To: design team
Subject: kick-off, Cartesian benchtop pipetting robot

Small laboratories still fill plates by hand, one well at a time. They need a benchtop robot with one pipetting channel and six plate positions. We expect to build 200 a year.

**Work**
- Dose 2 to 1000 µL into any well of six ANSI/SLAS 1-2004 plates (127.76 x 85.48 mm).
- Take and drop disposable tips without a hand. Tips are 50 to 104 mm long; their bore tapers from 5.14 mm at the rim to 4.54 mm at 8.5 mm depth. Seating one takes up to 50 N. Rack rims stand 55 mm or more above the rack's foot.
- Carry a 104 mm tip over labware 110 mm high.
- Put the tip's end within 0.5 mm of a well's centre.
- Travel at 250 mm/s across the plates and 50 mm/s up and down.

**Place**
- Everything, moving parts included, stays within 600 mm width, 600 mm depth and 650 mm height.
- Two people lift it: 30 kg at most.
- Users load plates from the front and from both sides.
- Supply is 230 V, 150 W.
- The room is a laboratory at 15 to 30 °C. Surfaces are wiped with 70 % ethanol. Duty is 8 hours a day for five years.

**Safety**
- IEC 61010-1 applies.
- The machine works in the open, so no axis may push harder than 150 N.
- No gap at the moving parts may admit a 12 mm test finger.
- An external stop button must cut all motors, and nothing may drop when power goes.
- The nozzle will sometimes be driven onto a rack. The machine must take 110 N upward there without damage.
- A spilled plate must not reach the electrics.

Processes and suppliers are open.

The designer's answer:

**What the plates and tips ask of the travel**

Six plates in two columns and three rows, at pitches of 141 and 98 mm, put the outer wells of 96-well plates 240 mm apart in X and 259 mm in Y. I give X 340 mm and Y 275 mm. The tip then reaches y = -345 to -70, and the wells lie between -333.5 and -74.5.

Z has 190 mm. At its foot the nozzle's shoulder stands 48 mm above the nest floors, so a 50 mm tip reaches the bottom of a well. At its top a 104 mm tip ends 134 mm above them.

The worst load is the crash: 110 N upward at the nozzle with the head fully forward.

**One arm from the rear, so that three sides stay open**

A portal on two side rails would be stiffer, but its rails and posts stand where users load plates. A fixed bridge over a moving deck also needs posts. Its three rows are 282 mm deep and must travel 259 mm, so they sweep 541 of the 600 mm, and every move shakes open plates.

I choose a housing along the rear with the X axis inside, and an arm that reaches forward from its top. The price is leverage. The nozzle is about 390 mm ahead of the X blocks, so the crash gives 110 N x 0.39 m = 43 N m. Two MGN15 rails 80 mm apart turn that into about 540 N per rail, or 270 N per block, which is small for blocks rated in kilonewtons.

The rails sit on an 11 mm aluminium plate, held by two 15 mm uprights. Between the uprights the plate has no windows in the span between the rails, because there the arm twists it.

**The neck through the housing's top**

The X carriage is an 18 mm plate whose neck rises through a 20 mm slot. An open slot of that width takes a finger. A flush bar, 10 mm wide, runs along the slot and through a 13.5 mm hole in the neck, and leaves two gaps of 5 mm.

The hole makes the neck's weakest section: 52 mm wide, with 2.25 mm left on each side. Its second moment is 52 x (18³ - 13.5³) / 12 = 14,600 mm⁴. The crash moment there is 110 N x 372 mm = 41 N m, which gives 25 MPa. Strength is ample in 6061-T6, which yields at about 275 MPa; stiffness is what the hole costs.

**Belts across, a screw upward**

At 250 mm/s a screw of 4 mm lead would turn at 62 rev/s, too fast for a stepper. A 20-tooth GT2 pulley moves 40 mm a turn, so 300 mm/s needs 7.5 rev/s. Rated force is 50 N, or 50 x 6.37 mm = 0.32 N m of the NEMA 17 motor's 0.55. The X axis moves roughly 6.5 kg, so 3 m/s² takes 20 N plus friction.

The belt's two strands, at 40 N each, pull 80 N on the shaft, 17 mm from the motor's face. That is 1.4 N m, where the motor is rated for 0.56. Each shaft therefore ends in a flanged F695 bearing beyond the pulley, in a tower of the motor's mount.

For Z a belt would let the head's slide fall without power, and would need a brake. A Tr8x4 screw on a NEMA 14 motor does not. Even with no friction, the slide's 7 N or so turns the screw with only 7 x 4 / 2π = 4.5 mN m, and friction and the motor's detent oppose it. With the motor's full 0.18 N m and no friction, the screw would push 283 N, far beyond the 150 N allowed, so the controller halves the motor's current. That leaves 0.09 N m, of which 50 N takes 0.08 at 40 % efficiency.

**The pump rides in the head**

A syringe in the housing would lighten the head. But one metre of 1 mm tube holds 785 µL of air, which is a poor spring between a plunger and a 2 µL dose. I put an air-displacement pump directly above the tip.

An 8 mm plunger displaces 50.3 µL/mm, so 20 mm gives 1005 µL. A 5 mm plunger would need 51 mm and a taller head. With a 2 mm lead, a sixteenth step is 0.03 µL.

A spring holds the plunger against its carrier with 25 N. The greased seal drags about 3 N, and perhaps 12 N if it runs dry, so the plunger follows in both directions without play. Sideways it floats, and the seal retainer guides it.

**One motor doses and strips the tip**

Past blow-out, the last 6 mm of the plunger's stroke push a rod and sleeve that strip the tip. This saves a second drive in the head. Two lands on the nozzle's cone grip the tip with an estimated 14 to 26 N. Of the drive's rated 40 N, the ejector spring takes about 4 and the seal 3, which leaves 33 N, but only 24 N if the seal runs dry. The controller therefore strips tips at the drive's peak of 60 N, which leaves 44 N even then. The cone ends in a 2.5 mm nose, which finds a 5.14 mm rim that stands 1.3 mm aside.

**Making 200 a year**

At this volume no piece earns a mould or casting die. Most load-bearing pieces are milled from 6061, with shallow grooves that align the rails and dowels where an axis meets the next. The deck is one 23 mm plate with the nests milled in. They are 128.3 x 86 mm, which gives a plate about 0.5 mm of play.

Outer covers are laser-cut from 1.2 or 1.5 mm sheet, bent where they need it, and powder-coated. Where bends meet at a corner, each stops short of it. Pump cylinder and ejector sleeve are acetal, and plunger and nozzle are 316 stainless. The pump's shroud is a stepped tube with thin walls, so it is printed in nylon powder.

Motors, rails, belts, bearings, light barriers, seals, supply and inlet are bought.

**Cables, mains and spills**

Three flat cables, 1 mm thick, roll in loops of about 10 mm radius on X and Y and 15 mm in the head. Each is clamped at both ends of its loop.

Inlet and supply hang on the rear panel, and an earthed cover shuts in the inlet's back, its leads and the supply's terminals. A stop button, plugged into a socket at the rear in place of the bridging plug that the model shows, opens a relay and a MOSFET in series, which feed all four drives.

A foam strip seals the housing's front to the deck, and a sloping shield under the slot sheds drips ahead of the controller board.

**Assembly and service**

The X axis is built on its rail plate and bolted to the uprights; carriage, arm and Y drive follow. The slot bar is threaded through the neck before the shell slides on from the front. Head and pump are bench-built, and the pump is leak-tested before it goes in. For service, the shell slides forward again with the head run to the front, and frees the X drive.

**Check against the brief**

- Six plates, every well: met.
- 1000 µL: to be tested. The plunger displaces 1005 µL, but roughly 2 mL of air above a 50 mm column of liquid stretches by about 10 µL. The dosing stroke must therefore run past 20 mm, and the carrier can go to 22. Accuracy at 2 µL: to be tested by weighing.
- Tip length and rack height: met, with the shoulder down to 48 mm.
- Seating at 50 N: to be tested. At half current and 40 % efficiency, 50 N takes 0.08 of the motor's 0.09 N m, and a turning stepper gives less than it holds. If it falls short, the current for seating has to rise, and the push on Z be worked out again. Tip drop: to be tested with each make of tip. The drive's peak leaves 44 N against 26 N, even with a dry seal.
- Labware of 110 mm under a long tip: met, 134 mm.
- Tip within 0.5 mm: missed. Play in the nest can use 0.37 mm of it, toward a corner, and 0.55 mm with a plate 0.25 mm short each way, which the standard allows. A spring in each nest must push the plate into one corner. It has to press low on the plate's skirt and still let the plate in from above, and its room in the 12 mm lands between the nests has to be worked out; the rest is to be tested. Under 30 N of tip pressure the nozzle gives an estimated 0.3 mm, but a tip in a well bears no such load.
- Speed: met by drive rating, 300 and 60 mm/s.
- Space: met, 512 x 520 x 572 mm over all travel.
- Mass: met by estimate, 21 to 24 kg; to be weighed.
- Loading from three sides: met.
- 150 W: to be tested. At the 5 A fuse's rating the load is 120 W at 24 V, about 141 W from the mains at 85 % efficiency, but a fuse passes somewhat more for a time.
- Push below 150 N: met on X and Y, with a peak of 80 N, and on Z by sum. At half current and without any friction, 0.09 N m gives 141 N, or 148 N with the slide's weight; to be confirmed with a force gauge. Not shown on the plunger, which also drives the sleeve: its peak is 60 N, but 0.06 N m without friction would give 188 N, so a current limit has to be worked out.
- Test finger: missed. The slot in the housing passes, but the cable loops run in open lanes about 20 mm high. They need guards, whose room beside the moving clamps has to be worked out. With Z at its top, the shroud's end stands 37 mm above the head's bottom plate and leaves an opening about 50 mm wide round the nozzle. A further guard must close it behind the shroud, and its form is still open. The arm cover's slots are 10 mm high, since 12 mm would let the finger in. That clears the carriage's 7.5 mm ribs, and is to be tried with the finger, whose tapered tip still goes part way in.
- Stop button: the circuit cuts all four drives; to be tested, together with the slide's holding without power.
- 110 N crash: met at the neck and X blocks; the whole machine is to be tested.
- Spills: missed. The shield reaches 10 mm past the slot's right end; if it ended at the upright, 44 mm of the slot would lie open there. On the left those 44 mm do lie open, over the X motor. It needs its own cover, which laps over the shield and whose room under the carriage has to be worked out; the rest is to be tested.
- IEC 61010-1, ethanol, temperature and five years' duty: to be tested, the flat cables first.

The model that follows doesn't yet have the loop guards, the guard under the head, the nest springs and the X motor's cover. They hold up its release.

design.py (build123d, millimetres) builds the pieces and their assembly, and ends with product, the parts list, where each made piece names the folder of its shop programs. Its other words: bodies: what moves as one, the first standing still; joins: how the copies of a body hold; joints: a tree, each at 0 in the pose drawn; holds_by: the pair that keeps a setting, or hand, or load; stops: copies that meet at the end of a range; couples: gears, screws, belts and cables; followers: pushed along until they touch; springs: their two ends; cables: drawn only; order: each copy with the way it comes from, and how far; show: about six seconds of the product at work; comes_out: pulls right out; pushed: stays until it is moved on; yearly: how many are made in a year; spec: the ratings, loads, sizes and flows of such a product; drives: what moves each axis; tools: tool points with their payload; unit: two parts of one bought reducer or screw. Part 1 of 4:

FILE: design.py
"""Cartesian benchtop pipetting robot: one channel, six plate positions, axes X, Y, Z and plunger."""

import functools
import math

from build123d import *


# ---------------------------------------------------------------- standard parts and stock
PITCH = {2.5: 0.45, 3: 0.5, 4: 0.7, 5: 0.8, 6: 1.0, 8: 1.25}
CLEAR = {2.5: 2.9, 3: 3.4, 4: 4.5, 5: 5.5, 6: 6.6}
COUNTERBORE = {2.5: 5, 3: 6, 4: 8, 5: 10, 6: 11}
CAP_HEAD = {2.5: 4.5, 3: 5.5, 4: 7, 5: 8.5, 6: 10}
BUTTON_HEAD = {2.5: (4.7, 1.5), 3: (5.7, 1.65), 4: (7.6, 2.2)}
HEX_KEY = {2.5: 2, 3: 2.5, 4: 3, 5: 4, 6: 5}
SINK_D, CLINCH_HOLE, INSERT_D, INSERT_L = 6.72, 4.2, 4, 6  # ISO 10642 M3; self-clinching nuts M2.5 and M3; brass insert M3
SHEET, COVER, TRAY, BOARD = 1.2, 1.5, 0.8, 1.6
SPACER, REAMING, DOWEL_PRESS = 5, 0.1, 0.02
SEAT, SEAT_PLAY = 1, 0.1  # each rail lies in a shallow groove
MGN9 = dict(w=9, h=6.5, pitch=20, sink=3.5, block_w=20, block_l=28.9, top=10, gap=2, along=10, across=15, thread=3)
MGN15 = dict(w=15, h=10, pitch=40, sink=4.5, block_w=32, block_l=42.1, top=16, gap=4, along=20, across=25, thread=4)
NEMA17 = dict(side=42, length=48, holes=31, m=3, thread=4.5)
NEMA14 = dict(side=35, length=34, holes=26, m=3, thread=4)
NEMA11 = dict(side=28, length=32, holes=23, m=2.5, thread=3.5)
PILOT, PILOT_HOLE, ENCODER_H, SHORT_GRIP = 22, 22.2, 10, 2.4
BUFFER_D, BUFFER_L = 7, 6
SENSOR_HOLES, SENSOR_BASE = (-4, 4), 3
STRAND, X_CORES, HEAD_CORES, CABLE_SQUEEZE = 1, 14, 10, 0.15  # the flat cables: X; Y and Z
CABLE_CLAMP_SIZE, CABLE_CLAMP_SCREWS, CABLE_CLAMP_GRIP = (10, 31, 5), (-11, 11), 2
SMALL_CLAMP_SIZE, SMALL_CLAMP_SCREWS = (8, 20.4, 3), (-7.3, 7.3)
GROMMET_HOLE, SLOT_GROMMET_HOLE, GROMMET_LIP = (12, 12), (23, 9), 1.5  # the slot passes its cable's plug
WASHER_T, TERMINAL_T = 0.5, 0.8

# ---------------------------------------------------------------- axes
X_RANGE, Y_RANGE, Z_RANGE, PLUNGER_RANGE, EJECT = (-25, 315), (-270, 5), (-175, 15), (-8, 22), 6
# At the foot of Z the nozzle's shoulder stands 48 above the nest floors, below the rims in a low tip rack; with a long tip on, the controller stops Z above the labware.
# The plunger doses from 0 to 20, homes above that, blows out to -2, and below -2 its carrier pushes the tip off.
PULLEY_TEETH, BELT_PITCH, Z_LEAD, PLUNGER_LEAD = 20, 2, 4, 2

# ---------------------------------------------------------------- belt drives: x from idler to motor, y toward the carriage, z along the shafts
BELT_W, BELT_R, BELT_T, FLANGE_D = 9, 6.1, 0.6, 16  # BELT_T is the backing
BELT_LIFT, MOTOR_DROP, MOTOR_PLATE_T = 13, 17, 5
FORK_BASE, FORK_HALF, FORK_GAP, FORK_EAR, FORK_L = 4, 11, 6, 6, 30
FORK_SCREWS = [(22, -8), (22, 8)]
JACK_SCREWS, JACK_GAP = [(-6.5, -8.5), (-6.5, 8.5)], 5  # two screws draw each fork back until its belt has 40 N
TENSION_BLOCK, TENSION_SCREWS = (14, 10.5, 23), (-21.5, -14.5)
IDLER_W, IDLER_FLANGE, IDLER_BORE, IDLER_PIN, IDLER_PIN_HOLE = 11, 0.8, 8, 4, 3.97
BEARING_D, BEARING_W, BEARING_PRESS = 9, 4, 0.012  # bearing 684
CLAMP_L, CLAMP_W, CLAMP_T, CLAMP_SCREWS, CLAMP_GRIP = 40, 22, 4, [(-16, 7.5), (16, 7.5)], 8
BELT_CAP_L, BELT_CAP_W, BELT_CAP_SCREWS, BELT_CAP_ROOM, BELT_LANE = 22, 20, (-7.5, 7.5), 0.5, 9.6
SET_SCREW_Z, SHAFT_FLAT, PULLEY_HUB, SHAFT_D, SHAFT_L = 7.5, 2, (4, 12), 5, 28
# Each motor's shaft ends in a bearing beyond its pulley, on a tower of its mount. Of the belt's 80 N that leaves the motor 0.2 to 0.4 N m at its face, where it is rated for 0.56.
# The motor has play in its pilot hole, and centres itself on that bearing before its screws are tightened.
TOWER_HALF, TOWER_ROOF, X_TOWER_BACK = 9.5, (24, 27), 16
END_BEARING_D, END_FLANGE_D, END_BOND = 13, 15, 0.02  # bearing F695; its inner ring is bonded on the shaft

# ---------------------------------------------------------------- base: origin on the deck's top, under the middle of the housing's front
FOOT_D, FOOT_H, FOOT_STUD, FOOT_RELIEF, PAD_D, PAD_T, PAD_SINK, PAD_SEAT = 42, 19, 12, (6.2, 3), 36, 3, 2, 36.5
FEET = [(x, y) for x in (-192, 192) for y in (-336, 70)]
HOUSING_D, HOUSING_H, HOUSING_SKIRT = 113, 276, 37
DECK_HALF, DECK_FRONT, DECK_T, DECK_R, DECK_EDGE = 240, -380, 23, 20, 1
DECK_REAR = HOUSING_D - SHEET
NEST_L, NEST_W, NEST_DEPTH, NEST_LEAD, NEST_RELIEF = 128.3, 86, 6, 2, 7  # for ANSI/SLAS 1-2004 microplates
NEST_PITCH, FIRST_NEST = (141, 98), (-22, -106)
NESTS = [(FIRST_NEST[0] + i * NEST_PITCH[0], FIRST_NEST[1] - j * NEST_PITCH[1]) for i in range(2) for j in range(3)]
RECESS_L, RECESS_W, RECESS_DEPTH = 80, 52, 1
LOCATING_D, LOCATING_HOLES = 6, [(-218, -321), (218, -321), (-218, -43), (0, -43), (218, -43)]
HOLLOW, SIDE_HOLLOW, SIDE_POCKETS = 12, 18, [(-230, -176), (190, 230)]  # pockets in the underside
REAR_POCKET = ((-130, 130), (25, 91))
SEAL_HALF, SEAL_Y, SEAL_W, SEAL_T, SEAL_GROOVE = 233.5, 5.7, 6, 4, 2.8  # the shell's hem presses a foam strip, so a spill stays on the open deck
UPRIGHT_X, UPRIGHT_T, UPRIGHT_H, UPRIGHT_TOE, UPRIGHT_LEDGE = (-150, 150), 15, HOUSING_H - SHEET, (10, 25), 110
UPRIGHT_SCREWS, UPRIGHT_DOWELS, UPRIGHT_GRIP = (20, 102), (34, 88), 8
SHIELD_L, SHIELD_SCREWS = 85, (15, 70)  # along the uprights' slanted edges
SHIELD_PAST = 10  # beyond the slot's right end; on the left the X motor stands in the way
SUPPLY_X, SUPPLY_Y, SUPPLY_H, SUPPLY_LEVEL = (-19, 140), (10, 107), 30, 52  # it hangs on the rear panel, under the closed part of the top
SUPPLY_SCREWS = [(5, 58.5), (83, 58.5)]
MAINS_X, MAINS_Z, MAINS_D, MAINS_FOOT, MAINS_GROMMET = (-82, 0), (59, 162), 41, 15, (-12, 96)  # the cover over all that carries 230 V
MAINS_STUDS = [(-41, 50.5), (-41, 170.5)]
CONTROLLER_AT, CONTROLLER_SIZE = (-88, 63), (100, 96)
CONTROLLER_HOLES = [(x, y) for x in (-46, 46) for y in (-44, 44)]
USB_X = 28
CONTROLLER_PLUGS = dict(supply=(43, -24), x_motor=(-27, 0), x_encoder=(-40, 7), x_home=(-30, 14), stop=(-9, 26), flat=(-44, 27))
DECK_EARTH, SHELL_EARTH, STRIP_EARTH, PANEL_EARTHS = (195, 90), (231, 40), (180, 90), [(-72, 68), (-72, 82), (180, 100)]
TABS, TAB_Y, TAB_H = (-8.5, 0, 8.5), -9.6, 10
SIDE_SCREW = (21, -13)
TOP_SLOT_HALF, TOP_SLOT_Y, STRIP_HALF = 202, (17, 37), 201.5
# A flush bar runs along the slot and through the carriage's neck. It leaves two gaps of 5, which take no finger
SLOT_BAR_W, SLOT_BAR_T, SLOT_BAR_Y, SLOT_TONGUE, SLOT_BAR_HOLE = 10, 6, sum(TOP_SLOT_Y) / 2, 11, 13.5
SLOT_BAR_SCREWS = [(side * (TOP_SLOT_HALF - SLOT_TONGUE / 2), SLOT_BAR_Y) for side in (-1, 1)]
RETURN_W, RETURN_H, HEM = 18, 50, 9  # flanges for the rear panel and along free edges
SHELL_NUTS, STRIP_NUTS = [(-231, 14), (231, 14), (-220, 266), (220, 266)], [(-80, 266), (80, 266)]
POST_LEVELS = (60, 140)
PANEL_POSTS = [(x, z) for x in UPRIGHT_X for z in POST_LEVELS]
PANEL_SILL = [(x, -12) for x in (-190, 0, 190)]
INLET_AT, INLET_SCREWS, STOP_AT = (-50, 132), (-20, 20), (-97, 60)
VENT_L, VENT_W, VENT_PITCH, VENT_ROWS = 30, 3, 9, [(x, z) for x in (-88, 88) for z in (197, 233)] + [(4, 25), (94, 25)]
X_CABLE_Y, X_CABLE_SLOT, X_LOOP_X = 90, -132, -49
X_TRAY_HALF, X_TRAY_Y, TRAY_LIP = 198, (72, 108), 4
X_TRAY_SCREWS = [(x, X_CABLE_Y + y) for x in UPRIGHT_X for y in (-12, 12)]
CABLE_CLAMP_X = -114

# ---------------------------------------------------------------- X axis: origin on the rail plate's face, between the rails
X_FACE_Y, X_AXIS_Z = 51, 203
X_PLATE_HALF, X_PLATE_T, X_PLATE_Z = 238, 11, (-85, 52)
X_RAILS, X_RAIL_L = (-40, 40), 440
X_PLATE_SCREWS, X_PLATE_GRIP = (-65, -19, 19), 5.5
X_BELT_Z, X_PULLEY_X = -73, 205
X_MOTOR_SCREWS = (-28, 28)
X_BLOCKS = [(x, z) for x in (-29, 29) for z in X_RAILS]
CARRIAGE_HALF, CARRIAGE_T, CARRIAGE_Z, NECK_HALF = 50, 18, 59, 26
CARRIAGE_RIB, CARRIAGE_RIB_TOP, X_BLOCK_GRIP = 10, 70, 8.5
STOP_T, STOP_W, STOP_SCREWS, STOP_GRIP = 10, 27, (-9, 9), 11
X_STOP_X, X_STOP_H, Z_STOP_H, STOP_CROWN = 232, 27, 14.5, 4.5
X_FLAG_SCREWS, X_FLAG_Y, X_FLAG_REACH, X_SENSOR_X = (-46, -32), -13.5, 9, -234

# ---------------------------------------------------------------- arm: origin in the middle of its root face
ARM_X, ARM_Y, ARM_Z = -145, 18, 317
ARM_HALF, ARM_HIGH, BEAM_L, CAP_T, CAP_LIP = 20, 36, 390, 9, 2
BEAM_FACE, BEAM_BOSS, BEAM_ROOT, SPIGOT_HIGH = 4.5, -31, -21, 33
Y_RAILS, Y_RAIL_L, Y_RAIL_MID = (-22, 22), 355, -212
GROOVE_HIGH, GROOVE_WALL, BELT_WINDOW = 12, 6, (9, 5.5)
Y_IDLER_Y, Y_MOTOR_Y = -372, 44
ROOT_SCREWS, ROOT_DOWELS, ROOT_GRIP = [(x, z) for x in (-12, 12) for z in (-21, 21)], [(0, -21), (0, 21)], 12.5
NECK_TOP = 29
CAP_SCREWS = [(0, -27), (0, 27)]
ARM_COVER_SCREWS = [(-393.5, z) for z in Y_RAILS] + [(-26, z) for z in (-29.5, -11, 11, 29.5)]  # the rear four
ARM_SLOT_Y, ARM_SLOT_H, ARM_SLOT_MOUTH = (-387, -34), 10, 8.5
Y_TRAY_X, Y_TRAY_HALF, Y_TRAY_Y = -8, 12, (-396, -2)
Y_TRAY_SCREWS = [(Y_TRAY_X + SMALL_CLAMP_SCREWS[1], y) for y in (-363, -58, -10)]
TRAY_CLAMP_Y, TRAY_SLOT_Y, CHANNEL_W, CHANNEL_Z = -272, -284, 10.4, 30
Y_SENSOR_AT = (11.4, -10)
BRACKET_Y, BRACKET_Z, BRACKET_WALL, BRACKET_BACK = 64, -13, 6, 6
BRACKET_SCREWS = [(-13.5, -3), (13.5, -3)]
ROOT_COVER_Y, ROOT_COVER_Z, ROOT_BROW = 92, (-32, 78), 41
ROOT_COVER_SCREWS = [(7, -11), (50, -3)]
BAR_LEFT, BAR_Y, BAR_Z, BAR_SCREWS, BAR_CLAMP_X = -82, (55, 89.5), -19, [(-23, 60), (23, 60)], -77
ARM_BOARD_AT, ARM_BOARD_SIZE, ARM_BOARD_HOLES = (2, 77.3), (46, 24), [(-11, 7.5), (18.5, 7.5)]
ARM_PLUGS = dict(flat=(-18.5, -3), head=(-8.5, -7), y_motor=(2, 5), y_encoder=(6, -6), y_home=(17.5, -6))

# ---------------------------------------------------------------- head: origin on the back of its plate, level with the arm's middle
HEAD_X, HEAD_Y = 22, -78
Y_BLOCKS = [(y, z) for y in (-20, 20) for z in Y_RAILS]
Y_CARRIAGE_HALF, Y_CARRIAGE_HIGH, Y_CARRIAGE_T, RIB_H, Y_PAD = 35, 33.8, 4.5, 7.5, 4
Y_BUFFER_AT, Y_CLAMP_Y = (-8.3, 7.5), 10
HEAD_SCREWS, HEAD_DOWELS, HEAD_GRIP = [(y, z) for y in (-30, 8) for z in Y_RAILS], [(0, z) for z in Y_RAILS], 1.8
HEAD_RIGHT, HEAD_FRONT, HEAD_REAR, HEAD_Z, HEAD_R = 63, -47, 48, (-107, 187), 7
COVER_SEAM, BACK_FRONT, BACK_LEFT, BACK_RIGHT, BACK_CHIN, BACK_R = 17, -44, -30, 21, -8, 8
NOTCH_Z, NOTCH_R = (-46, 61), 5
HEAD_PLATE_T, TOP_T, TOP_LEFT, TOP_GRIP, BOTTOM_T = 6, 13, -7, 6, 6
HEAD_PLATE_Y = (BACK_FRONT + COVER, HEAD_REAR - COVER)
HEAD_PLATE_Z = (HEAD_Z[0] + COVER + BOTTOM_T, HEAD_Z[1] - TOP_T)
TOP_SCREWS, TOP_DOWELS, BOTTOM_SCREWS = (-37, -15, 42.5), (-30, -2), (-32, 36)
REAR_PLATE_SCREWS, BACK_COVER_SCREWS, CHIN_SCREWS = (-60, 85, 135), [(39, 85), (39, 160)], (-22, 24)
FRONT_COVER_SCREWS, TAB_SCREW = (36, 50), (38, 37)
Z_RAIL_Y, Z_RAIL_L, Z_RAIL_MID = -15, 255, 28.5
Z_SCREW_AT, Z_MOTOR_SINK, Z_SCREW_L, Z_SCREW_D = (14, 18.5), 8.5, 242, 8
Z_STOPS = [(32.5, -74), (Z_RAIL_Y, 167)]  # lower, upper
Z_SENSOR_AT = (36.6, 157)
Z_CABLE_Y, Z_CABLE_X, Z_LOOP_Z, TOP_CLAMP_X = 34, 58, 17, 43  # the Z loop's lane, its fixed leg and the middle of its bend
CABLE_NOTCH = (11, 5)  # in the head plate's top edge: it keeps the Z flat cable in its lane under the top plate, 6 from the lead screw
HEAD_BOARD_AT, HEAD_BOARD_SIZE = (1, 110), (82, 84)
HEAD_BOARD_HOLES = [(y, z) for y in (-37, 37) for z in (-38, 38)]
HEAD_PLUGS = dict(link=(33.5, -30.5), z_motor=(-17.5, 26), pump=(-27.5, 16), z_home=(-27.5, 33))
Y_BRACKET_TOP, Y_BRACKET_T, Y_BRACKET_SCREWS, Y_BRACKET_NOSE = 60.2, 2, [(-30, 48), (-6, 48)], ((-35, -19), -63)
BRACKET_CLAMP_Y, BRACKET_SLOT, Y_LOOP_Y = -22, (-17.5, -34), -5.5
Y_FLAG_Z, Y_FLAG_SCREWS, Y_FLAG_END = 44.5, (16, 26), 58

# ---------------------------------------------------------------- pump and Z slide: origin on the pipette's axis, on top of the cylinder
PUMP_X, PUMP_Z = 44, -17
PUMP_HALF, PUMP_FRONT, SPINE_X, SPINE_Z, SHELF_Z = 16, 15, (-23, -17), (-54, 128), (105, 112)
SLIDE_X, SLIDE_Z, Z_BLOCKS = (-29, -23), (2, 157), (109, 142)
LUG_X, LUG_Y, LUG_Z = (-37, -23), (14, 51), (130, 146)
NUT_AT, NUT_SCREWS, NUT_BODY, NUT_FLANGE = (Z_SCREW_AT[0] - PUMP_X, Z_SCREW_AT[1] - Z_RAIL_Y), (-8, 8), 10.2, 6  # Tr8 flange nut
NUT_HOLE, LUG_THREAD, LUG_SCREWS = 3.5, 7.5, [(NUT_AT[0], NUT_AT[1] + y) for y in NUT_SCREWS]  # two M3 screws pass down through the flange's plain holes into the tapped lug
Z_FLAG_SCREWS = (134, 142)
Z_BAR_Y, Z_BAR_SCREWS = (17, 60), [(20.5, 134), (20.5, 142)]
PUMP_SCREWS, PUMP_DOWELS = [(10, 9), (-10, 95)], [(-10, 9), (10, 95)]
PUMP_RAIL_L, PUMP_RAIL_MID, PUMP_BLOCK_Z = 75, 60.5, 53
CARRIER_X, CARRIER_HALF, CARRIER_Z, CARRIER_GRIP, NUT_SEAT = (-8, 9), 14, (18, 83), 9.4, 77
KEEPER_T, KEEPER_BORE, KEEPER_SCREWS = 2, 8.6, [(4.5, -10.5), (-3.5, 10.5)]
FIN_T, FIN_OUT, FIN_Z, PLUNGER_HOME = 1.5, 5, (60, 69), 21  # the fin's top cuts the light barrier's beam there, within 0.4
BARRIER_SIZE, BARRIER_SLOT, BARRIER_AT = (6.4, 4.2, 5.4), (3, 4), (CARRIER_X[1] - FIN_T / 2, FIN_Z[1] + PLUNGER_HOME)
PLUNGER_D, PLUNGER_L, PLUNGER_TOP, PLUNGER_PAD, PLUNGER_POCKET, PLUNGER_SCREW_L = 8, 60, 30.5, 3, 13.5, 53
PLUNGER_CLIP, PLUNGER_CLIP_T, PLUNGER_CLIP_DEPTH = 6, 0.7, 1.8  # DIN 6799 6
# The carrier pushes and pulls the plunger, which is free only to centre itself in its retainer: a spring on the keeper holds it against the carrier with 25 N all the way.
# The greased seal drags 3 N, and 12 N if it has run dry.
RETURN_D, RETURN_WIRE, RETURN_COILS, RETURN_FREE = 11.4, 1.2, 4, 15.8
CYLINDER_H, BORE_D, BORE_L, PASSAGE_D, GLAND_D, GLAND_H, PORT_Z = 60, 8.3, 38.5, 2, 12, 3.5, -12
CYLINDER_SCREWS, CYLINDER_DOWELS = [(y, z) for y in (-10, 10) for z in (-38, -22)], [(0, -49), (0, -15)]
RETAINER_T, RETAINER_PILOT, RETAINER_BORE, RETAINER_SCREWS = 6, (11.96, 1.5), 8.05, [(-10.5, 0), (10.5, 0)]
RETURN_L = PLUNGER_TOP - PLUNGER_CLIP_DEPTH - PLUNGER_CLIP_T - CARRIER_Z[0]
COLLAR_D, COLLAR_H, COLLAR_FLATS, SHANK_D, SHANK_L, NOZZLE_BORE = 13, 4, 11, 5.8, 19, 2.5
NOZZLE_THREAD, NOZZLE_STUD, SPIGOT_D = (2, 14), 17.2, 4.7
TIP_BORE, CONE_L, CONE_RELIEF = (5.14, 4.54), 8.5, (4.6, 1)  # the seat for tips of 50 to 1000 microlitres, 45 long or more
# Two lands of the cone wedge in the tip: they seal it, keep it straight and grip it with 14 to 26 N. The shoulder stops its rim, however hard Z presses.
TIP_LANDS, TIP_WEDGE, LAND_RAMP = [(1.5, 2.3), (7.7, CONE_L)], 0.04, 0.7
NOSE_D, NOSE_L, MOUTH_D, MOUTH_L = 2.5, 3, 1.5, 16  # the nose finds a tip that stands 1.3 aside
RING_FLOOR, CONTACT_Z = 18, -51  # O-ring 3x1 is squeezed to 0.8 on the stud's end, so thread and contact lie outside the sealed room
EJECTOR_AT, EJECTOR_D, EJECTOR_L, EJECTOR_THREAD, SPRING_FLOOR = (0, -11), 3, 85, 11, -12
CLIP_GROOVE, CLIP_T, CLIP_DEPTH = 2.3, 0.6, 2.4  # DIN 6799 2.3
SLEEVE_FLANGE_D, SLEEVE_FLANGE_H, SLEEVE_D, SLEEVE_BORE, SLEEVE_L = 29, 7, 8, 6, 18.5
SPRING_D, SPRING_WIRE, SPRING_COILS, SPRING_FREE, SPRING_L = 4.8, 0.45, 16, 31, 23
TIP_L = 104
# The shroud gives all of the pump that leaves the head one smooth section, which passes the bottom plate and the front cover with no ledge for a finger.
SHROUD_T, SHROUD_PLAY, SHROUD_GAP, SHROUD_Z, SHROUD_SCREWS = 1.2, 0.3, 2, (-CYLINDER_H, 109), [(sum(SPINE_X) / 2, y) for y in (-10, 10)]
SHROUD_X, SHROUD_Y = (SLIDE_X[0] - SHROUD_PLAY, PUMP_FRONT + SHROUD_PLAY), (-PUMP_HALF - SHROUD_PLAY, 41.3)  # inside
SHROUD_STEP, SHROUD_BACK = (-21, 26.2), 93.5  # it steps round the Z screw, and its back ends under the Z blocks
PUMP_BOARD_AT, PUMP_BOARD_SIZE = (-5, 85), (38, 84)
PUMP_BOARD_HOLES = [(-20, 47), (-20, 123), (7, 108)]
PUMP_PLUGS = dict(head=(4.5, 31), motor=(-7, 33), nozzle=(8, -33), pressure=(-5, -22))

# ---------------------------------------------------------------- where the links stand
WAYS = {"+x": (1, 0, 0), "-x": (-1, 0, 0), "+y": (0, 1, 0), "-y": (0, -1, 0), "+z": (0, 0, 1), "-z": (0, 0, -1)}


def frame(origin, z, x):
    return Location(Plane(origin, WAYS[x], WAYS[z]))


BASE = Pos(0, 0, FOOT_H + DECK_T)
X_AXIS = BASE * Pos(0, X_FACE_Y, X_AXIS_Z)
CARRIAGE = X_AXIS * Pos(ARM_X, SEAT - MGN15["top"], 0)
ARM = BASE * Pos(ARM_X, ARM_Y, ARM_Z)
HEAD = ARM * Pos(HEAD_X, HEAD_Y, 0)
PUMP = HEAD * Pos(PUMP_X, Z_RAIL_Y, PUMP_Z)
X_DRIVE = X_AXIS * frame((X_PULLEY_X, -BELT_LIFT, X_BELT_Z), "+z", "-x")
Y_DRIVE = ARM * frame((0, Y_IDLER_Y, 0), "-z", "+y")
X_SPAN, Y_SPAN = 2 * X_PULLEY_X, Y_MOTOR_Y - Y_IDLER_Y
X_MOTOR, Y_MOTOR = X_DRIVE * Pos(X_SPAN, 0, -MOTOR_DROP), Y_DRIVE * Pos(Y_SPAN, 0, -MOTOR_DROP)
Z_MOTOR = HEAD * frame((*Z_SCREW_AT, HEAD_Z[1] - Z_MOTOR_SINK), "-z", "-x")
PUMP_MOTOR = PUMP * frame((0, 0, SHELF_Z[1]), "-z", "+y")
X_CLAMP, Y_CLAMP = X_DRIVE * Pos(X_PULLEY_X - ARM_X, BELT_R + BELT_T, 0), Y_DRIVE * Pos(HEAD_Y + Y_CLAMP_Y - Y_IDLER_Y, BELT_R + BELT_T, 0)
ARM_LEVEL = ARM_Z - X_AXIS_Z  # the arm's middle above the carriage's origin
Y_SEAT = BEAM_FACE - SEAT
Y_BLOCK_TOP = Y_SEAT + MGN9["top"] - HEAD_X  # seen from the head
Y_CABLE_X = Y_TRAY_X - HEAD_X
X_TRAY_TOP, Y_TRAY_TOP = HOUSING_H + TRAY, ARM_HIGH + TRAY
NOZZLE_SHOULDER = -CYLINDER_H - COLLAR_H - SHANK_L
NOZZLE_END = NOZZLE_SHOULDER - CONE_L - NOSE_L
SLANT = math.degrees(math.atan2(UPRIGHT_LEDGE - UPRIGHT_TOE[1], X_FACE_Y + X_PLATE_T - UPRIGHT_TOE[0]))
SLOPE = Pos(0, *UPRIGHT_TOE) * Rot(SLANT, 0, 0)  # on the uprights' slanted edges, y uphill
BAR_CABLE_Y, SLIDE_CLAMP_AT = X_CABLE_Y - ARM_Y, (Z_CABLE_Y - Z_RAIL_Y, sum(LUG_Z) / 2)


# ---------------------------------------------------------------- features that many pieces use
def face(way, level, points):
    """Places on the face that looks toward way; each point gives the two other coordinates, in x, y, z order."""
    k = "xyz".index(way[1])
    return [frame((*p[:k], level, *p[k:]), way, "+y" if k == 0 else "+x") for p in points]


def both(half):
    return (-half, half)


def around(middle, width):
    return (middle - width / 2, middle + width / 2)


def square(side, at=(0, 0)):
    return [(at[0] + u, at[1] + v) for u in both(side / 2) for v in both(side / 2)]


def rail_holes(guide, length, middle=0):
    count = int(length // guide["pitch"] + (length % guide["pitch"] > 0))
    return [middle + (k - (count - 1) / 2) * guide["pitch"] for k in range(count)]


def block_holes(guide, blocks):
    """Screw places of blocks at (along, across)."""
    return [(a + u, c + v) for a, c in blocks for u in both(guide["along"] / 2) for v in both(guide["across"] / 2)]


def swapped(points):
    return [(b, a) for a, b in points]


def sketch_plane(along, level):
    """A plane across that axis, whose own x and y are the two other axes in x, y, z order."""
    return {"x": Plane.YZ.offset(level), "y": Plane.XZ.offset(-level), "z": Plane.XY.offset(level)}[along]


def prism(along, span, outline, rounds=(), mode=Mode.ADD):
    """An outline extruded over span; rounds: (radius, corners)."""
    with BuildSketch(sketch_plane(along, span[0]), mode=Mode.PRIVATE) as section:
        Polygon(*outline, align=None)
        for radius, corners in rounds:
            fillet([v for v in section.vertices() if any(math.dist(c, (v.X, v.Y)) < 1e-6 for c in corners)], radius)
    extrude(section.sketch, amount=span[1] - span[0], dir=WAYS["+" + along], mode=mode)


def slab(x, y, z, r=0, along="z", mode=Mode.ADD):
    """A block between limits, with its edges along one axis rounded."""
    spans = dict(x=sorted(x), y=sorted(y), z=sorted(z))
    length = spans.pop(along)
    u, v = spans.values()
    corners = [(u[0], v[0]), (u[1], v[0]), (u[1], v[1]), (u[0], v[1])]
    prism(along, length, corners, [(r, corners)] if r else (), mode)


def pocket(x, y, z, r=0, along="z"):
    slab(x, y, z, r, along, Mode.SUBTRACT)


def slots(places, length, width, depth, angle=0):
    with BuildSketch(*places, mode=Mode.PRIVATE) as openings:
        SlotOverall(length, width, rotation=angle)
    extrude(openings.sketch, amount=-depth, mode=Mode.SUBTRACT)


def turned(profile, places=(Location(),), mode=Mode.ADD):
    """A profile of (diameter, z) revolved about z at each place."""
    with BuildSketch(Plane.XZ, mode=Mode.PRIVATE) as section:
        Polygon(*[(d / 2, z) for d, z in profile], align=None)
    shape = revolve(section.sketch, Axis.Z, mode=Mode.PRIVATE)
    with Locations(*places):
        add(shape, mode=mode)


def bored(places, *steps, point=False):
    """Stepped holes of (diameter, depth) from the face inward; point: the last step ends in the drill's cone."""
    profile, top = [(0, 0)], 0
    for d, depth in steps:
        profile += [(d, -top), (d, -depth)]
        top = depth
    turned(profile + [(0, -top - point * steps[-1][0] / 2 * math.tan(math.radians(20)))], places, Mode.SUBTRACT)


def tapped(places, m, depth, through=False):
    if through:
        bored(places, (m, depth))
    else:
        bored(places, (m, depth), (m - PITCH[m], depth + 3 * PITCH[m]), point=True)


def clearance(places, m, thickness, grip=None):
    """Screw holes; with grip, counterbored so that this much stays under the head."""
    bored(places, *([(COUNTERBORE[m], thickness - grip)] if grip else []), (CLEAR[m], thickness))


def reamed(places, d, depth, press=0):
    bored(places, (d - press, depth), (d - REAMING, depth + 1), point=True)


def folded(along, span, path, t, radii=None):
    """Sheet along a right-angled path, which is its outer skin on a left turn; the metal lies to the left. radii: inside, one for each bend."""
    ways = [Vector(b[0] - a[0], b[1] - a[1]).normalized() for a, b in zip(path, path[1:])]
    lefts = [Vector(-w.Y, w.X) * t for w in ways]
    shifts = [lefts[0], *(a + b for a, b in zip(lefts, lefts[1:])), lefts[-1]]
    other = [(p[0] + s.X, p[1] + s.Y) for p, s in zip(path, shifts)]
    rounds = []
    for k, r in enumerate(radii or [t] * (len(path) - 2), 1):
        outer, inner = (path[k], other[k]) if ways[k - 1].cross(ways[k]).Z > 0 else (other[k], path[k])
        rounds += [(r, [inner]), (r + t, [outer])]
    prism(along, span, [*path, *other[::-1]], rounds)


# ---------------------------------------------------------------- base
def make_deck():
    with BuildPart() as deck:
        nose = [(-DECK_HALF, DECK_FRONT), (DECK_HALF, DECK_FRONT)]
        prism("z", (-DECK_T, 0), [*nose, (DECK_HALF, DECK_REAR), (-DECK_HALF, DECK_REAR)], [(DECK_R, nose)])
        chamfer(deck.edges().group_by(Axis.Z)[-1], DECK_EDGE)
        with BuildSketch():
            with Locations(*NESTS):
                Rectangle(NEST_L, NEST_W)
                with GridLocations(NEST_L - 4, NEST_W - 4, 2, 2):
                    Circle(NEST_RELIEF / 2)
        extrude(amount=-NEST_DEPTH, mode=Mode.SUBTRACT)
        for x, y in NESTS:
            with BuildSketch(Plane((x, y, -NEST_LEAD - 0.5))):
                RectangleRounded(NEST_L - 1, NEST_W - 1, 3)
            extrude(amount=NEST_LEAD + 1, taper=-45, mode=Mode.SUBTRACT)
        with BuildSketch(Plane.XY.offset(-NEST_DEPTH)):
            with Locations(*NESTS):
                RectangleRounded(RECESS_L, RECESS_W, 9)
        extrude(amount=-RECESS_DEPTH, mode=Mode.SUBTRACT)
        with BuildSketch(Plane.XY.offset(-DECK_T)):
            with Locations((0, -190)):
                with GridLocations(174, 122, 2, 3):
                    RectangleRounded(158, 112, 12)
        extrude(amount=HOLLOW, mode=Mode.SUBTRACT)
        for x, y in [(x, (-305, -59)) for x in SIDE_POCKETS] + [REAR_POCKET]:
            pocket(x, y, (-DECK_T, SIDE_HOLLOW - DECK_T), 12)
        pocket(both(SEAL_HALF + 3.5), around(SEAL_Y, SEAL_W + 0.4), (-SEAL_GROOVE, 0), 3.1)
        reamed(face("+z", 0, LOCATING_HOLES), LOCATING_D, 8)
        bored(face("+z", -NEST_DEPTH - RECESS_DEPTH, [NESTS[1]]), (LOCATING_D, DECK_T))
        tapped(face("-z", -DECK_T, FEET), 8, FOOT_STUD + 2)
        clearance(face("-z", -DECK_T, [(x, y) for x in UPRIGHT_X for y in UPRIGHT_SCREWS]), 6, DECK_T, UPRIGHT_GRIP)
        reamed(face("+z", 0, [(x, y) for x in UPRIGHT_X for y in UPRIGHT_DOWELS]), 5, 6, DOWEL_PRESS)
        tapped(face("+z", 0, [(CONTROLLER_AT[0] + x, CONTROLLER_AT[1] + y) for x, y in CONTROLLER_HOLES]), 3, 7)
        tapped(face("+z", 0, [DECK_EARTH]), 4, 9.5)
        tapped(face("+x", DECK_HALF, [SIDE_SCREW]) + face("-x", -DECK_HALF, [SIDE_SCREW]) + face("+y", DECK_REAR, PANEL_SILL), 3, 6)
    return deck.part


def make_foot():
    """Origin on its top face."""
    h = FOOT_H - PAD_T + PAD_SINK
    with BuildPart() as foot:
        turned([(0, PAD_SINK - h), (PAD_SEAT, PAD_SINK - h), (PAD_SEAT, -h), (FOOT_D - 1, -h), (FOOT_D, 0.5 - h), (FOOT_D, -0.5), (FOOT_D - 1, 0),
                (FOOT_RELIEF[0], 0), FOOT_RELIEF, (8, FOOT_RELIEF[1]), (8, FOOT_STUD - 1), (6, FOOT_STUD), (0, FOOT_STUD)])
    return foot.part


def make_upright():
    # Origin under its middle plane, on the line of the housing's front
    back, ledge, half = X_FACE_Y + X_PLATE_T, UPRIGHT_LEDGE, UPRIGHT_T / 2
    with BuildPart() as upright:
        prism("x", both(half), [(UPRIGHT_TOE[0], 0), (DECK_REAR, 0), (DECK_REAR, 240), (DECK_REAR - 5, UPRIGHT_H), (back, UPRIGHT_H), (back, ledge), UPRIGHT_TOE], [(30, [(back, ledge)])])
        pocket(both(half), (58, 98), (24, 88), 12, "x")
        pocket(both(half), (81, 100), (200, 260), 9, "x")
        tapped(face("-z", 0, [(0, y) for y in UPRIGHT_SCREWS]), 6, 14)
        reamed(face("-z", 0, [(0, y) for y in UPRIGHT_DOWELS]), 5, 7)
        tapped(face("-y", back, [(0, X_AXIS_Z + z) for z in X_PLATE_SCREWS]), 5, 12)
        reamed(face("-y", back, [(0, X_AXIS_Z)]), 5, 6, DOWEL_PRESS)
        tapped(face("+z", UPRIGHT_H, [(0, y) for _, y in X_TRAY_SCREWS[:2]]), 3, 7)
        tapped(face("+y", DECK_REAR, [(0, z) for z in POST_LEVELS]), 3, 6)
        tapped([SLOPE * Pos(0, y, 0) for y in SHIELD_SCREWS], 3, 6)
    return upright.part


def make_drip_shield():
    # Lies under the slot, and sheds what falls in ahead of the controller board
    with BuildPart() as shield:
        slab((UPRIGHT_X[0] - UPRIGHT_T / 2, TOP_SLOT_HALF + SHIELD_PAST), (0, SHIELD_L), (0, SHEET), 2)
        clearance(face("+z", SHEET, [(x, y) for x in UPRIGHT_X for y in SHIELD_SCREWS]), 3, SHEET)
    return shield.part


def make_housing_shell():
    """Open to the rear between the ends of its top: with the head run to the front, it slides forward on the deck and frees the X drive."""
    out, bend = DECK_HALF + SHEET, 2 * SHEET
    free, brow = DECK_HALF - SHEET - 1, HOUSING_H - bend - 1  # each bend stops short of the corner
    with BuildPart() as shell:
        folded("z", (bend + 1, brow), [(-out, 20), (-out, 0), (out, 0), (out, 20)], SHEET)
        folded("x", both(free), [(20, HOUSING_H), (0, HOUSING_H), (0, 0), (HEM, 0)], SHEET)
        slab(both(out), (bend + 1, DECK_REAR - bend - 1), (HOUSING_H - SHEET, HOUSING_H))
        folded("x", both(free), [(DECK_REAR, HOUSING_H - RETURN_W), (DECK_REAR, HOUSING_H), (DECK_REAR - 20, HOUSING_H)], SHEET)
        for side in (-1, 1):
            wall = (side * DECK_HALF, side * out)
            slab(wall, (bend + 1, DECK_REAR - bend - 1), (-HOUSING_SKIRT, HOUSING_H - SHEET - 0.2))
            slab(wall, (0, DECK_REAR), (-HOUSING_SKIRT, -0.5))
            slab(wall, (20, DECK_REAR), (RETURN_H + 1.5, HOUSING_H - SHEET - 0.2))
            folded("z", (1, RETURN_H), [(side * out, DECK_REAR - 20), (side * out, DECK_REAR), (side * (out - RETURN_W), DECK_REAR)][::side], SHEET)
        pocket(both(TOP_SLOT_HALF), (TOP_SLOT_Y[0], HOUSING_D + 5), (HOUSING_H - RETURN_W, HOUSING_H))
        for side in (-1, 1):  # a tongue at each end of the slot carries the bar
            slab((side * TOP_SLOT_HALF, side * (TOP_SLOT_HALF - SLOT_TONGUE)), around(SLOT_BAR_Y, SLOT_BAR_W), (HOUSING_H - SHEET, HOUSING_H))
        clearance(face("+z", HOUSING_H, SLOT_BAR_SCREWS), 3, SHEET)
        bored(face("+y", DECK_REAR, SHELL_NUTS), (CLINCH_HOLE, SHEET))
        bored(face("+y", DECK_REAR, [SHELL_EARTH]), (4, SHEET))
        clearance(face("+x", out, [SIDE_SCREW]) + face("-x", -out, [SIDE_SCREW]), 3, SHEET)
    return shell.part


def make_slot_bar():
    # Origin in the middle of its top; its ends are stepped under the shell's tongues
    with BuildPart() as bar:
        slab(both(STRIP_HALF), both(SLOT_BAR_W / 2), (-SLOT_BAR_T, 0))
        for side in (-1, 1):
            pocket((side * (STRIP_HALF - SLOT_TONGUE), side * STRIP_HALF), both(SLOT_BAR_W), (-SHEET, 0))
        tapped(face("+z", -SHEET, [(x, 0) for x, _ in SLOT_BAR_SCREWS]), 3, SLOT_BAR_T, True)
    return bar.part


def make_top_strip():
    """The housing's top behind the slot; it lies on the uprights and carries the X flat cable."""
    front, top = TOP_SLOT_Y[1], HOUSING_H
    with BuildPart() as strip:
        folded("x", both(STRIP_HALF), [(DECK_REAR, top - RETURN_W), (DECK_REAR, top), (front, top), (front, top - HEM)], SHEET)
        slots(face("+z", top, [(X_CABLE_SLOT, X_CABLE_Y)]), *SLOT_GROMMET_HOLE, SHEET, 90)
        bored(face("+z", top, [(CABLE_CLAMP_X, X_CABLE_Y + y) for y in CABLE_CLAMP_SCREWS]) + face("+y", DECK_REAR, STRIP_NUTS), (CLINCH_HOLE, SHEET))
        bored(face("+z", top, X_TRAY_SCREWS + [STRIP_EARTH]), (4, SHEET))
    return strip.part


def make_rear_panel():
    # Origin on its inner face
    with BuildPart() as panel:
        slab(both(DECK_HALF - SHEET), (0, SHEET), (-HOUSING_SKIRT, HOUSING_H - 2 * SHEET), 2, "y")
        vents = [(x + (k - 4.5) * VENT_PITCH, z) for x, z in VENT_ROWS for k in range(10)]
        slots(face("+y", SHEET, vents), VENT_L, VENT_W, SHEET, 90)
        x, z = INLET_AT  # IEC 60320 C14 module
        pocket((x - 14, x + 14), (0, SHEET), (z - 24, z + 24), 2, "y")
        bored(face("+y", SHEET, [(x + dx, z) for dx in INLET_SCREWS]), (CLINCH_HOLE, SHEET))
        x, z = CONTROLLER_AT[0] + USB_X, SPACER + BOARD  # USB type B
        pocket((x - 7, x + 7), (0, SHEET), (z - 1, z + 12.5), 1, "y")
        bored(face("+y", SHEET, [STOP_AT]), (12.3, SHEET))
        bored(face("+y", SHEET, PANEL_EARTHS + MAINS_STUDS + SHELL_NUTS + STRIP_NUTS + PANEL_POSTS + PANEL_SILL), (4, SHEET))
        clearance(face("+y", SHEET, [(x, SUPPLY_LEVEL + z) for x, z in SUPPLY_SCREWS]), 3, SHEET)
    return panel.part


def make_mains_cover():
    # Shuts in the inlet, its leads and the supply's terminals, and is earthed through its studs; in the rear panel's frame
    (left, right), (low, top), free, front = MAINS_X, MAINS_Z, 2 * SHEET + 1, -MAINS_D - SHEET
    with BuildPart() as cover:
        folded("x", (left + free, right - free), [(0, low - MAINS_FOOT), (0, low), (-MAINS_D, low), (-MAINS_D, top), (0, top), (0, top + MAINS_FOOT)], SHEET)
        folded("z", (low + SHEET + 1, top - SHEET - 1), [(left, -0.5), (left, front), (right, front), (right, -SUPPLY_H - 1)], SHEET)
        slab((left, left + SHEET), (front + free, -0.5), (low - SHEET, top + SHEET))
        clearance(face("+y", 0, MAINS_STUDS), 4, SHEET)
        bored(face("-x", left, [MAINS_GROMMET]), (GROMMET_HOLE[0], SHEET))
    return cover.part


def make_x_cable_tray():
    """Origin under the flat cable's middle line."""
    front, rear = (y - X_CABLE_Y for y in X_TRAY_Y)
    with BuildPart() as tray:
        folded("x", both(X_TRAY_HALF), [(front, 0), (rear, 0), (rear, TRAY_LIP)], TRAY)
        slots(face("+z", TRAY, [(X_CABLE_SLOT, 0)]), *(v + 2 * GROMMET_LIP + 1 for v in SLOT_GROMMET_HOLE), TRAY, 90)
        bored(face("+z", TRAY, [(x, y - X_CABLE_Y) for x, y in X_TRAY_SCREWS] + [(CABLE_CLAMP_X, y) for y in CABLE_CLAMP_SCREWS]), (3.6, TRAY))
    return tray.part


def cable_clamp(size, cores, screws, m, grip=None):
    """Origin on the face that seats; its groove runs along x and squeezes a flat cable."""
    length, width, height = size
    with BuildPart() as clamp:
        slab(both(length / 2), both(width / 2), (0, height), 1.5)
        pocket(both(length / 2), around(0, cores * STRAND + 0.1), (0, STRAND - CABLE_SQUEEZE))
        clearance(face("+z", height, [(0, y) for y in screws]), m, height, grip)
    return clamp.part


def make_cable_clamp():
    return cable_clamp(CABLE_CLAMP_SIZE, X_CORES, CABLE_CLAMP_SCREWS, 3, CABLE_CLAMP_GRIP)


def make_small_cable_clamp():
    return cable_clamp(SMALL_CLAMP_SIZE, HEAD_CORES, SMALL_CLAMP_SCREWS, 2.5)


# ---------------------------------------------------------------- X axis
def make_x_rail_plate():
    with BuildPart() as plate:
        slab(both(X_PLATE_HALF), (0, X_PLATE_T), X_PLATE_Z)
        for z in X_RAILS:
            half = (MGN15["w"] + SEAT_PLAY) / 2
            pocket(both(X_RAIL_L / 2 + 6), (0, SEAT), (z - half, z + half), 5.5, "y")
        for x in ((-218, -168), (168, 218)):  # between the uprights the arm twists the plate, so it stays whole there
            pocket(x, (0, X_PLATE_T), both(20), 10, "y")
        pocket(both(132), (0, X_PLATE_T), (X_PLATE_Z[0] - 20, -70), 10, "y")
        tapped(face("-y", SEAT, [(x, z) for x in rail_holes(MGN15, X_RAIL_L) for z in X_RAILS]), 3, X_PLATE_T, True)
        clearance(face("-y", 0, [(x, z) for x in UPRIGHT_X for z in X_PLATE_SCREWS]), 5, X_PLATE_T, X_PLATE_GRIP)
        bored(face("-y", 0, [(x, 0) for x in UPRIGHT_X]), (5, X_PLATE_T))
        tapped(face("-y", 0, [(x, z) for x in both(X_STOP_X) for z in STOP_SCREWS]), 3, 7)
        tapped(face("-y", 0, [(X_PULLEY_X - u, X_BELT_Z + w) for u, w in FORK_SCREWS + [(u, 0) for u in TENSION_SCREWS]]), 3, 7)
        tapped(face("-y", 0, [(X_SENSOR_X, -CARRIAGE_Z - SHEET / 2 + z) for z in SENSOR_HOLES]), 3, 7)
        tapped(face("-z", X_PLATE_Z[0], [(x - X_PULLEY_X, X_PLATE_T / 2) for x in X_MOTOR_SCREWS]), 4, 9)
    return plate.part


def motor_seat(places_at, level, way, thickness, motor=NEMA17, grip=SHORT_GRIP):
    """Pilot hole and four screws of a NEMA flange."""
    bored(face(way, level, [places_at]), (PILOT_HOLE, thickness))
    clearance(face(way, level, square(motor["holes"], places_at)), motor["m"], thickness, grip)


def bearing_tower(place, back):
    """On a motor's face, with its post toward +x; the pilot hole runs on under its roof as the pulley's room, and the belt leaves by the open side."""
    floor, top = TOWER_ROOF
    with BuildSketch(place, mode=Mode.PRIVATE) as plan:
        Circle(TOWER_HALF)
        Rectangle(back, 2 * TOWER_HALF, align=(Align.MIN, Align.CENTER))
    extrude(plan.sketch, amount=top)
    seat = END_BEARING_D - BEARING_PRESS
    turned([(0, 0), (PILOT_HOLE, 0), (PILOT_HOLE, floor), (seat, floor), (seat, top - 0.3), (seat + 0.6, top), (0, top)], [place], Mode.SUBTRACT)


def make_x_motor_plate():
    """Origin on the motor's face."""
    with BuildPart() as plate:
        slab(both(33), (-23, BELT_LIFT + X_PLATE_T), (0, MOTOR_PLATE_T), 3)
        bearing_tower(frame((0, 0, 0), "+z", "-x"), X_TOWER_BACK)
        motor_seat((0, 0), MOTOR_PLATE_T, "+z", MOTOR_PLATE_T)
        clearance(face("+z", MOTOR_PLATE_T, [(x, BELT_LIFT + X_PLATE_T / 2) for x in X_MOTOR_SCREWS]), 4, MOTOR_PLATE_T)
    return plate.part


X_TAB = MGN15["top"] - SEAT - BELT_LIFT - BELT_R - BELT_T  # the face that carries the belt clamp

def make_x_carriage():
    """Origin on the face that the blocks carry. Its two lugs end above the belt, which is laid in from the front."""
    low, top, tab = X_BELT_Z + BELT_LANE / 2, ARM_LEVEL + NECK_TOP, CLAMP_L / 2
    right = [(tab, low), (tab, -CARRIAGE_Z), (CARRIAGE_HALF, -CARRIAGE_Z), (CARRIAGE_HALF, CARRIAGE_Z), (NECK_HALF, CARRIAGE_Z), (NECK_HALF, top)]
    inside, thick = [(side * x, z) for side in (-1, 1) for x, z in (right[1], right[4])], CARRIAGE_T + CARRIAGE_RIB
    with BuildPart() as carriage:
        prism("y", (-CARRIAGE_T, 0), right + [(-x, z) for x, z in right[::-1]], [(5.5, inside)])
        for y in ((X_TAB, 0), (-CARRIAGE_T, X_TAB - CLAMP_GRIP)):
            pocket(both(CARRIAGE_HALF), y, (low, -CARRIAGE_Z))
        pocket(both(BELT_CAP_L / 2 + BELT_CAP_ROOM), (-CARRIAGE_T, 0), (low - 10, X_BELT_Z + BELT_CAP_W / 2 + BELT_CAP_ROOM), 3.1, "y")
        slab(both(NECK_HALF), (-thick, -CARRIAGE_T), (-CARRIAGE_Z, CARRIAGE_RIB_TOP))
        pocket(both(BELT_WINDOW[0]), (-CARRIAGE_T, 0), (ARM_LEVEL - BELT_WINDOW[1], ARM_LEVEL + BELT_WINDOW[1]), 3.5, "y")
        bored(face("+x", CARRIAGE_HALF, [(-CARRIAGE_T / 2, HOUSING_H - SLOT_BAR_T / 2 - X_AXIS_Z)]), (SLOT_BAR_HOLE, 2 * CARRIAGE_HALF))
        clearance(face("-y", -thick, block_holes(MGN15, X_BLOCKS)), 3, thick, X_BLOCK_GRIP)
        clearance(face("-y", X_TAB - CLAMP_GRIP, [(x, X_BELT_Z + z) for x, z in CLAMP_SCREWS]), 3, CLAMP_GRIP)
        clearance(face("+y", 0, [(x, ARM_LEVEL + z) for x, z in ROOT_SCREWS]), 5, CARRIAGE_T, ROOT_GRIP)
        bored(face("+y", 0, [(x, ARM_LEVEL + z) for x, z in ROOT_DOWELS]), (5, CARRIAGE_T))
        tapped(face("+y", 0, [(x, ARM_LEVEL + z) for x, z in BRACKET_SCREWS]), 4, 8)
        y, z = ROOT_COVER_SCREWS[0]
        tapped(face("+x", NECK_HALF, [(y - CARRIAGE_T, ARM_LEVEL + z)]) + face("-x", -NECK_HALF, [(y - CARRIAGE_T, ARM_LEVEL + z)]), 3, 6)
        tapped(face("-z", -CARRIAGE_Z, [(x, X_FLAG_Y) for x in X_FLAG_SCREWS]), 3, 6)
    return carriage.part


def stop(height):
    """A post that carries a buffer toward +x; origin on its foot."""
    with BuildPart() as post:
        slab(both(STOP_T / 2), both(STOP_W / 2), (0, height), 1)
        clearance(face("+z", height, [(0, y) for y in STOP_SCREWS]), 3, height, STOP_GRIP)
        tapped(face("+x", STOP_T / 2, [(0, height - STOP_CROWN)]), 3, STOP_T, True)
    return post.part


def make_x_stop():
    return stop(X_STOP_H)


def make_z_stop():
    return stop(Z_STOP_H)


def make_x_flag():
    """In the carriage's x and y."""
    (first, last), tip = X_FLAG_SCREWS, -CARRIAGE_HALF - X_FLAG_REACH
    with BuildPart() as flag:
        outline = [(first - 4, X_FLAG_Y - 4), (last + 4, X_FLAG_Y - 4), (last + 4, 10), (tip, 10), (tip, 4), (first - 4, 4)]
        prism("z", (0, SHEET), outline, [(1, outline)])
        clearance(face("+z", SHEET, [(x, X_FLAG_Y) for x in X_FLAG_SCREWS]), 3, SHEET)
    return flag.part


# ---------------------------------------------------------------- belt drives of X and Y
def make_idler_fork():
    """Origin in the middle of the idler."""
    floor, crown = FORK_BASE - BELT_LIFT, 4.5
    with BuildPart() as fork:
        slab((-FORK_EAR, FORK_L), (-BELT_LIFT, floor), both(FORK_HALF))
        for side in (-1, 1):
            slab(both(FORK_EAR), (floor, crown), (side * FORK_GAP, side * FORK_HALF))
        slots(face("+y", floor, FORK_SCREWS), 8, CLEAR[3], FORK_BASE)
        bored(face("+z", FORK_HALF, [(0, 0)]), (IDLER_PIN_HOLE, 2 * FORK_HALF))
        tapped(face("-x", -FORK_EAR, JACK_SCREWS), 3, 2 * FORK_EAR, True)
    return fork.part


def make_x_tension_block():
    """The X jack screws bear on it; in the drive's frame."""
    (length, height, width), front = TENSION_BLOCK, -FORK_EAR - JACK_GAP
    with BuildPart() as block:
        slab((front - length, front), (-BELT_LIFT, height - BELT_LIFT), both(width / 2))
        clearance(face("+y", height - BELT_LIFT, [(x, 0) for x in TENSION_SCREWS]), 3, height)
        clearance(face("+x", front, JACK_SCREWS), 3, length)
    return block.part


def make_idler_wheel():
    half, land, seat = IDLER_W / 2, IDLER_W / 2 - IDLER_FLANGE, IDLER_W / 2 - BEARING_W
    side = [(IDLER_BORE, seat), (BEARING_D - BEARING_PRESS, seat), (BEARING_D - BEARING_PRESS, half - 0.3), (BEARING_D + 0.6, half), (FLANGE_D, half), (FLANGE_D, land), (2 * BELT_R, land)]
    with BuildPart() as wheel:
        turned(side + [(d, -z) for d, z in side[::-1]])
    return wheel.part


def make_belt_clamp():
    """Origin in the middle of the face that seats on the carriage. Both ends of the belt are laid in its teeth from the open side."""
    teeth = CLAMP_L // BELT_PITCH - 1
    with BuildPart() as clamp:
        slab(both(CLAMP_L / 2), (-CLAMP_T, 0), both(CLAMP_W / 2), 1.5, "y")
        pocket(both(CLAMP_L / 2), (-BELT_T, 0), both(BELT_LANE / 2))
        slots(face("+y", -BELT_T, [((k - teeth // 2) * BELT_PITCH, 0) for k in range(teeth)]), BELT_W + 0.5, 1.2, 0.8, 90)
        tapped(face("+y", 0, CLAMP_SCREWS + [(0, z) for z in BELT_CAP_SCREWS]), 3, CLAMP_T, True)
    return clamp.part


def make_belt_cap():
    """Keeps the belt's ends in the clamp's teeth; on the clamp's origin."""
    with BuildPart() as cap:
        slab(both(BELT_CAP_L / 2), (0, CLAMP_T), both(BELT_CAP_W / 2), 3, "y")
        clearance(face("+y", CLAMP_T, [(0, z) for z in BELT_CAP_SCREWS]), 3, CLAMP_T)
    return cap.part


# ---------------------------------------------------------------- arm
def make_arm_beam():
    with BuildPart() as beam:
        slab((-ARM_HALF, BEAM_FACE), (-BEAM_L, 0), both(ARM_HIGH))
        upper = [(0, ARM_HIGH), (BEAM_ROOT, ARM_HIGH), (BEAM_ROOT, SPIGOT_HIGH), (BEAM_BOSS, SPIGOT_HIGH)]
        prism("x", (BEAM_FACE, ARM_HALF - SHEET), upper + [(y, -z) for y, z in upper[::-1]], [(2.1, [(BEAM_ROOT, z) for z in both(SPIGOT_HIGH)])])
        slab((BEAM_FACE, ARM_HALF), (BEAM_ROOT, 0), both(ARM_HIGH))
        for z in Y_RAILS:
            half = (MGN9["w"] + SEAT_PLAY) / 2
            pocket((Y_SEAT, BEAM_FACE), (-BEAM_L - 5, BEAM_BOSS - 0.2), (z - half, z + half), 3.1, "x")
        pocket((-BELT_LIFT, BEAM_FACE), (GROOVE_WALL - BEAM_L, BEAM_BOSS - 1), both(GROOVE_HIGH), 5.5, "x")
        pocket((-BELT_WINDOW[0], ARM_HALF), (BEAM_BOSS - 5, 0), both(BELT_WINDOW[1]))
        pocket(around(Y_TRAY_X, CHANNEL_W), (TRAY_SLOT_Y - 8, 10), (CHANNEL_Z, ARM_HIGH), 4.1)
        tapped(face("+x", Y_SEAT, [(y, z) for y in rail_holes(MGN9, Y_RAIL_L, Y_RAIL_MID) for z in Y_RAILS]), 3, 6)
        tapped(face("+x", -BELT_LIFT, [(Y_IDLER_Y + u, w) for u, w in FORK_SCREWS]), 3, ARM_HALF, True)
        tapped(face("+x", ARM_HALF - SHEET, ARM_COVER_SCREWS[2:]), 2.5, 6)
        tapped(face("-y", -BEAM_L, CAP_SCREWS), 4, 8.5)
        clearance(face("-y", -BEAM_L, JACK_SCREWS), 3, GROOVE_WALL + 3)
        tapped(face("+y", 0, ROOT_SCREWS), 5, 14)
        reamed(face("+y", 0, ROOT_DOWELS), 5, 6, DOWEL_PRESS)
        tapped(face("+z", ARM_HIGH, Y_TRAY_SCREWS + [(Y_TRAY_X + x, TRAY_CLAMP_Y) for x in SMALL_CLAMP_SCREWS]), 2.5, 6)
        tapped(face("+z", ARM_HIGH, [(Y_SENSOR_AT[0] + x, Y_SENSOR_AT[1]) for x in SENSOR_HOLES]), 3, 6)
    return beam.part


def make_arm_end_cap():
    """Origin on the face that seats on the beam."""
    lip, inner = CAP_LIP - CAP_T, ARM_HALF - SHEET
    with BuildPart() as cap:
        nose = [(ARM_HALF, -ARM_HIGH), (ARM_HALF, ARM_HIGH)]
        prism("y", (-CAP_T, lip), [(-ARM_HALF, -ARM_HIGH), *nose, (-ARM_HALF, ARM_HIGH)], [(2 * SHEET, nose)])
        chamfer(cap.edges().group_by(Axis.Y)[0], 1)
        low = [(-ARM_HALF, -ARM_HIGH), (BEAM_FACE, -ARM_HIGH), (BEAM_FACE, -SPIGOT_HIGH), (inner, -SPIGOT_HIGH)]
        prism("y", (lip, 0), low + [(x, -z) for x, z in low[::-1]], [(2.1, [low[2], (BEAM_FACE, SPIGOT_HIGH)])])
        clearance(face("-y", -CAP_T, CAP_SCREWS), 4, CAP_T, 3)
        bored(face("+y", 0, JACK_SCREWS), (COUNTERBORE[3], 3.5))
        tapped(face("+x", inner, [(y + BEAM_L, z) for y, z in ARM_COVER_SCREWS[:2]]), 2.5, 6)
    return cap.part


def make_arm_cover():
    """Its slots are open at the rear: with the end cap off, it slides forward from under the head."""
    with BuildPart() as cover:
        edge = BEAM_FACE + 2.3
        folded("y", (CAP_LIP - CAP_T - BEAM_L + 0.2, BEAM_ROOT - 0.2), [(edge, -ARM_HIGH), (ARM_HALF, -ARM_HIGH), (ARM_HALF, ARM_HIGH), (edge, ARM_HIGH)], SHEET)
        for side in (-1, 1):
            slab((BEAM_FACE + 0.2, edge), (0.2 - BEAM_L, BEAM_ROOT - 0.2), (side * (ARM_HIGH - SHEET), side * ARM_HIGH))
        for z in Y_RAILS:
            pocket((ARM_HALF - SHEET, ARM_HALF), ARM_SLOT_Y, (z - ARM_SLOT_H / 2, z + ARM_SLOT_H / 2), 1, "x")
            pocket((ARM_HALF - SHEET, ARM_HALF), (ARM_SLOT_Y[1], BEAM_ROOT), (z - ARM_SLOT_MOUTH / 2, z + ARM_SLOT_MOUTH / 2))
        clearance(face("+x", ARM_HALF, ARM_COVER_SCREWS), 2.5, SHEET)
    return cover.part
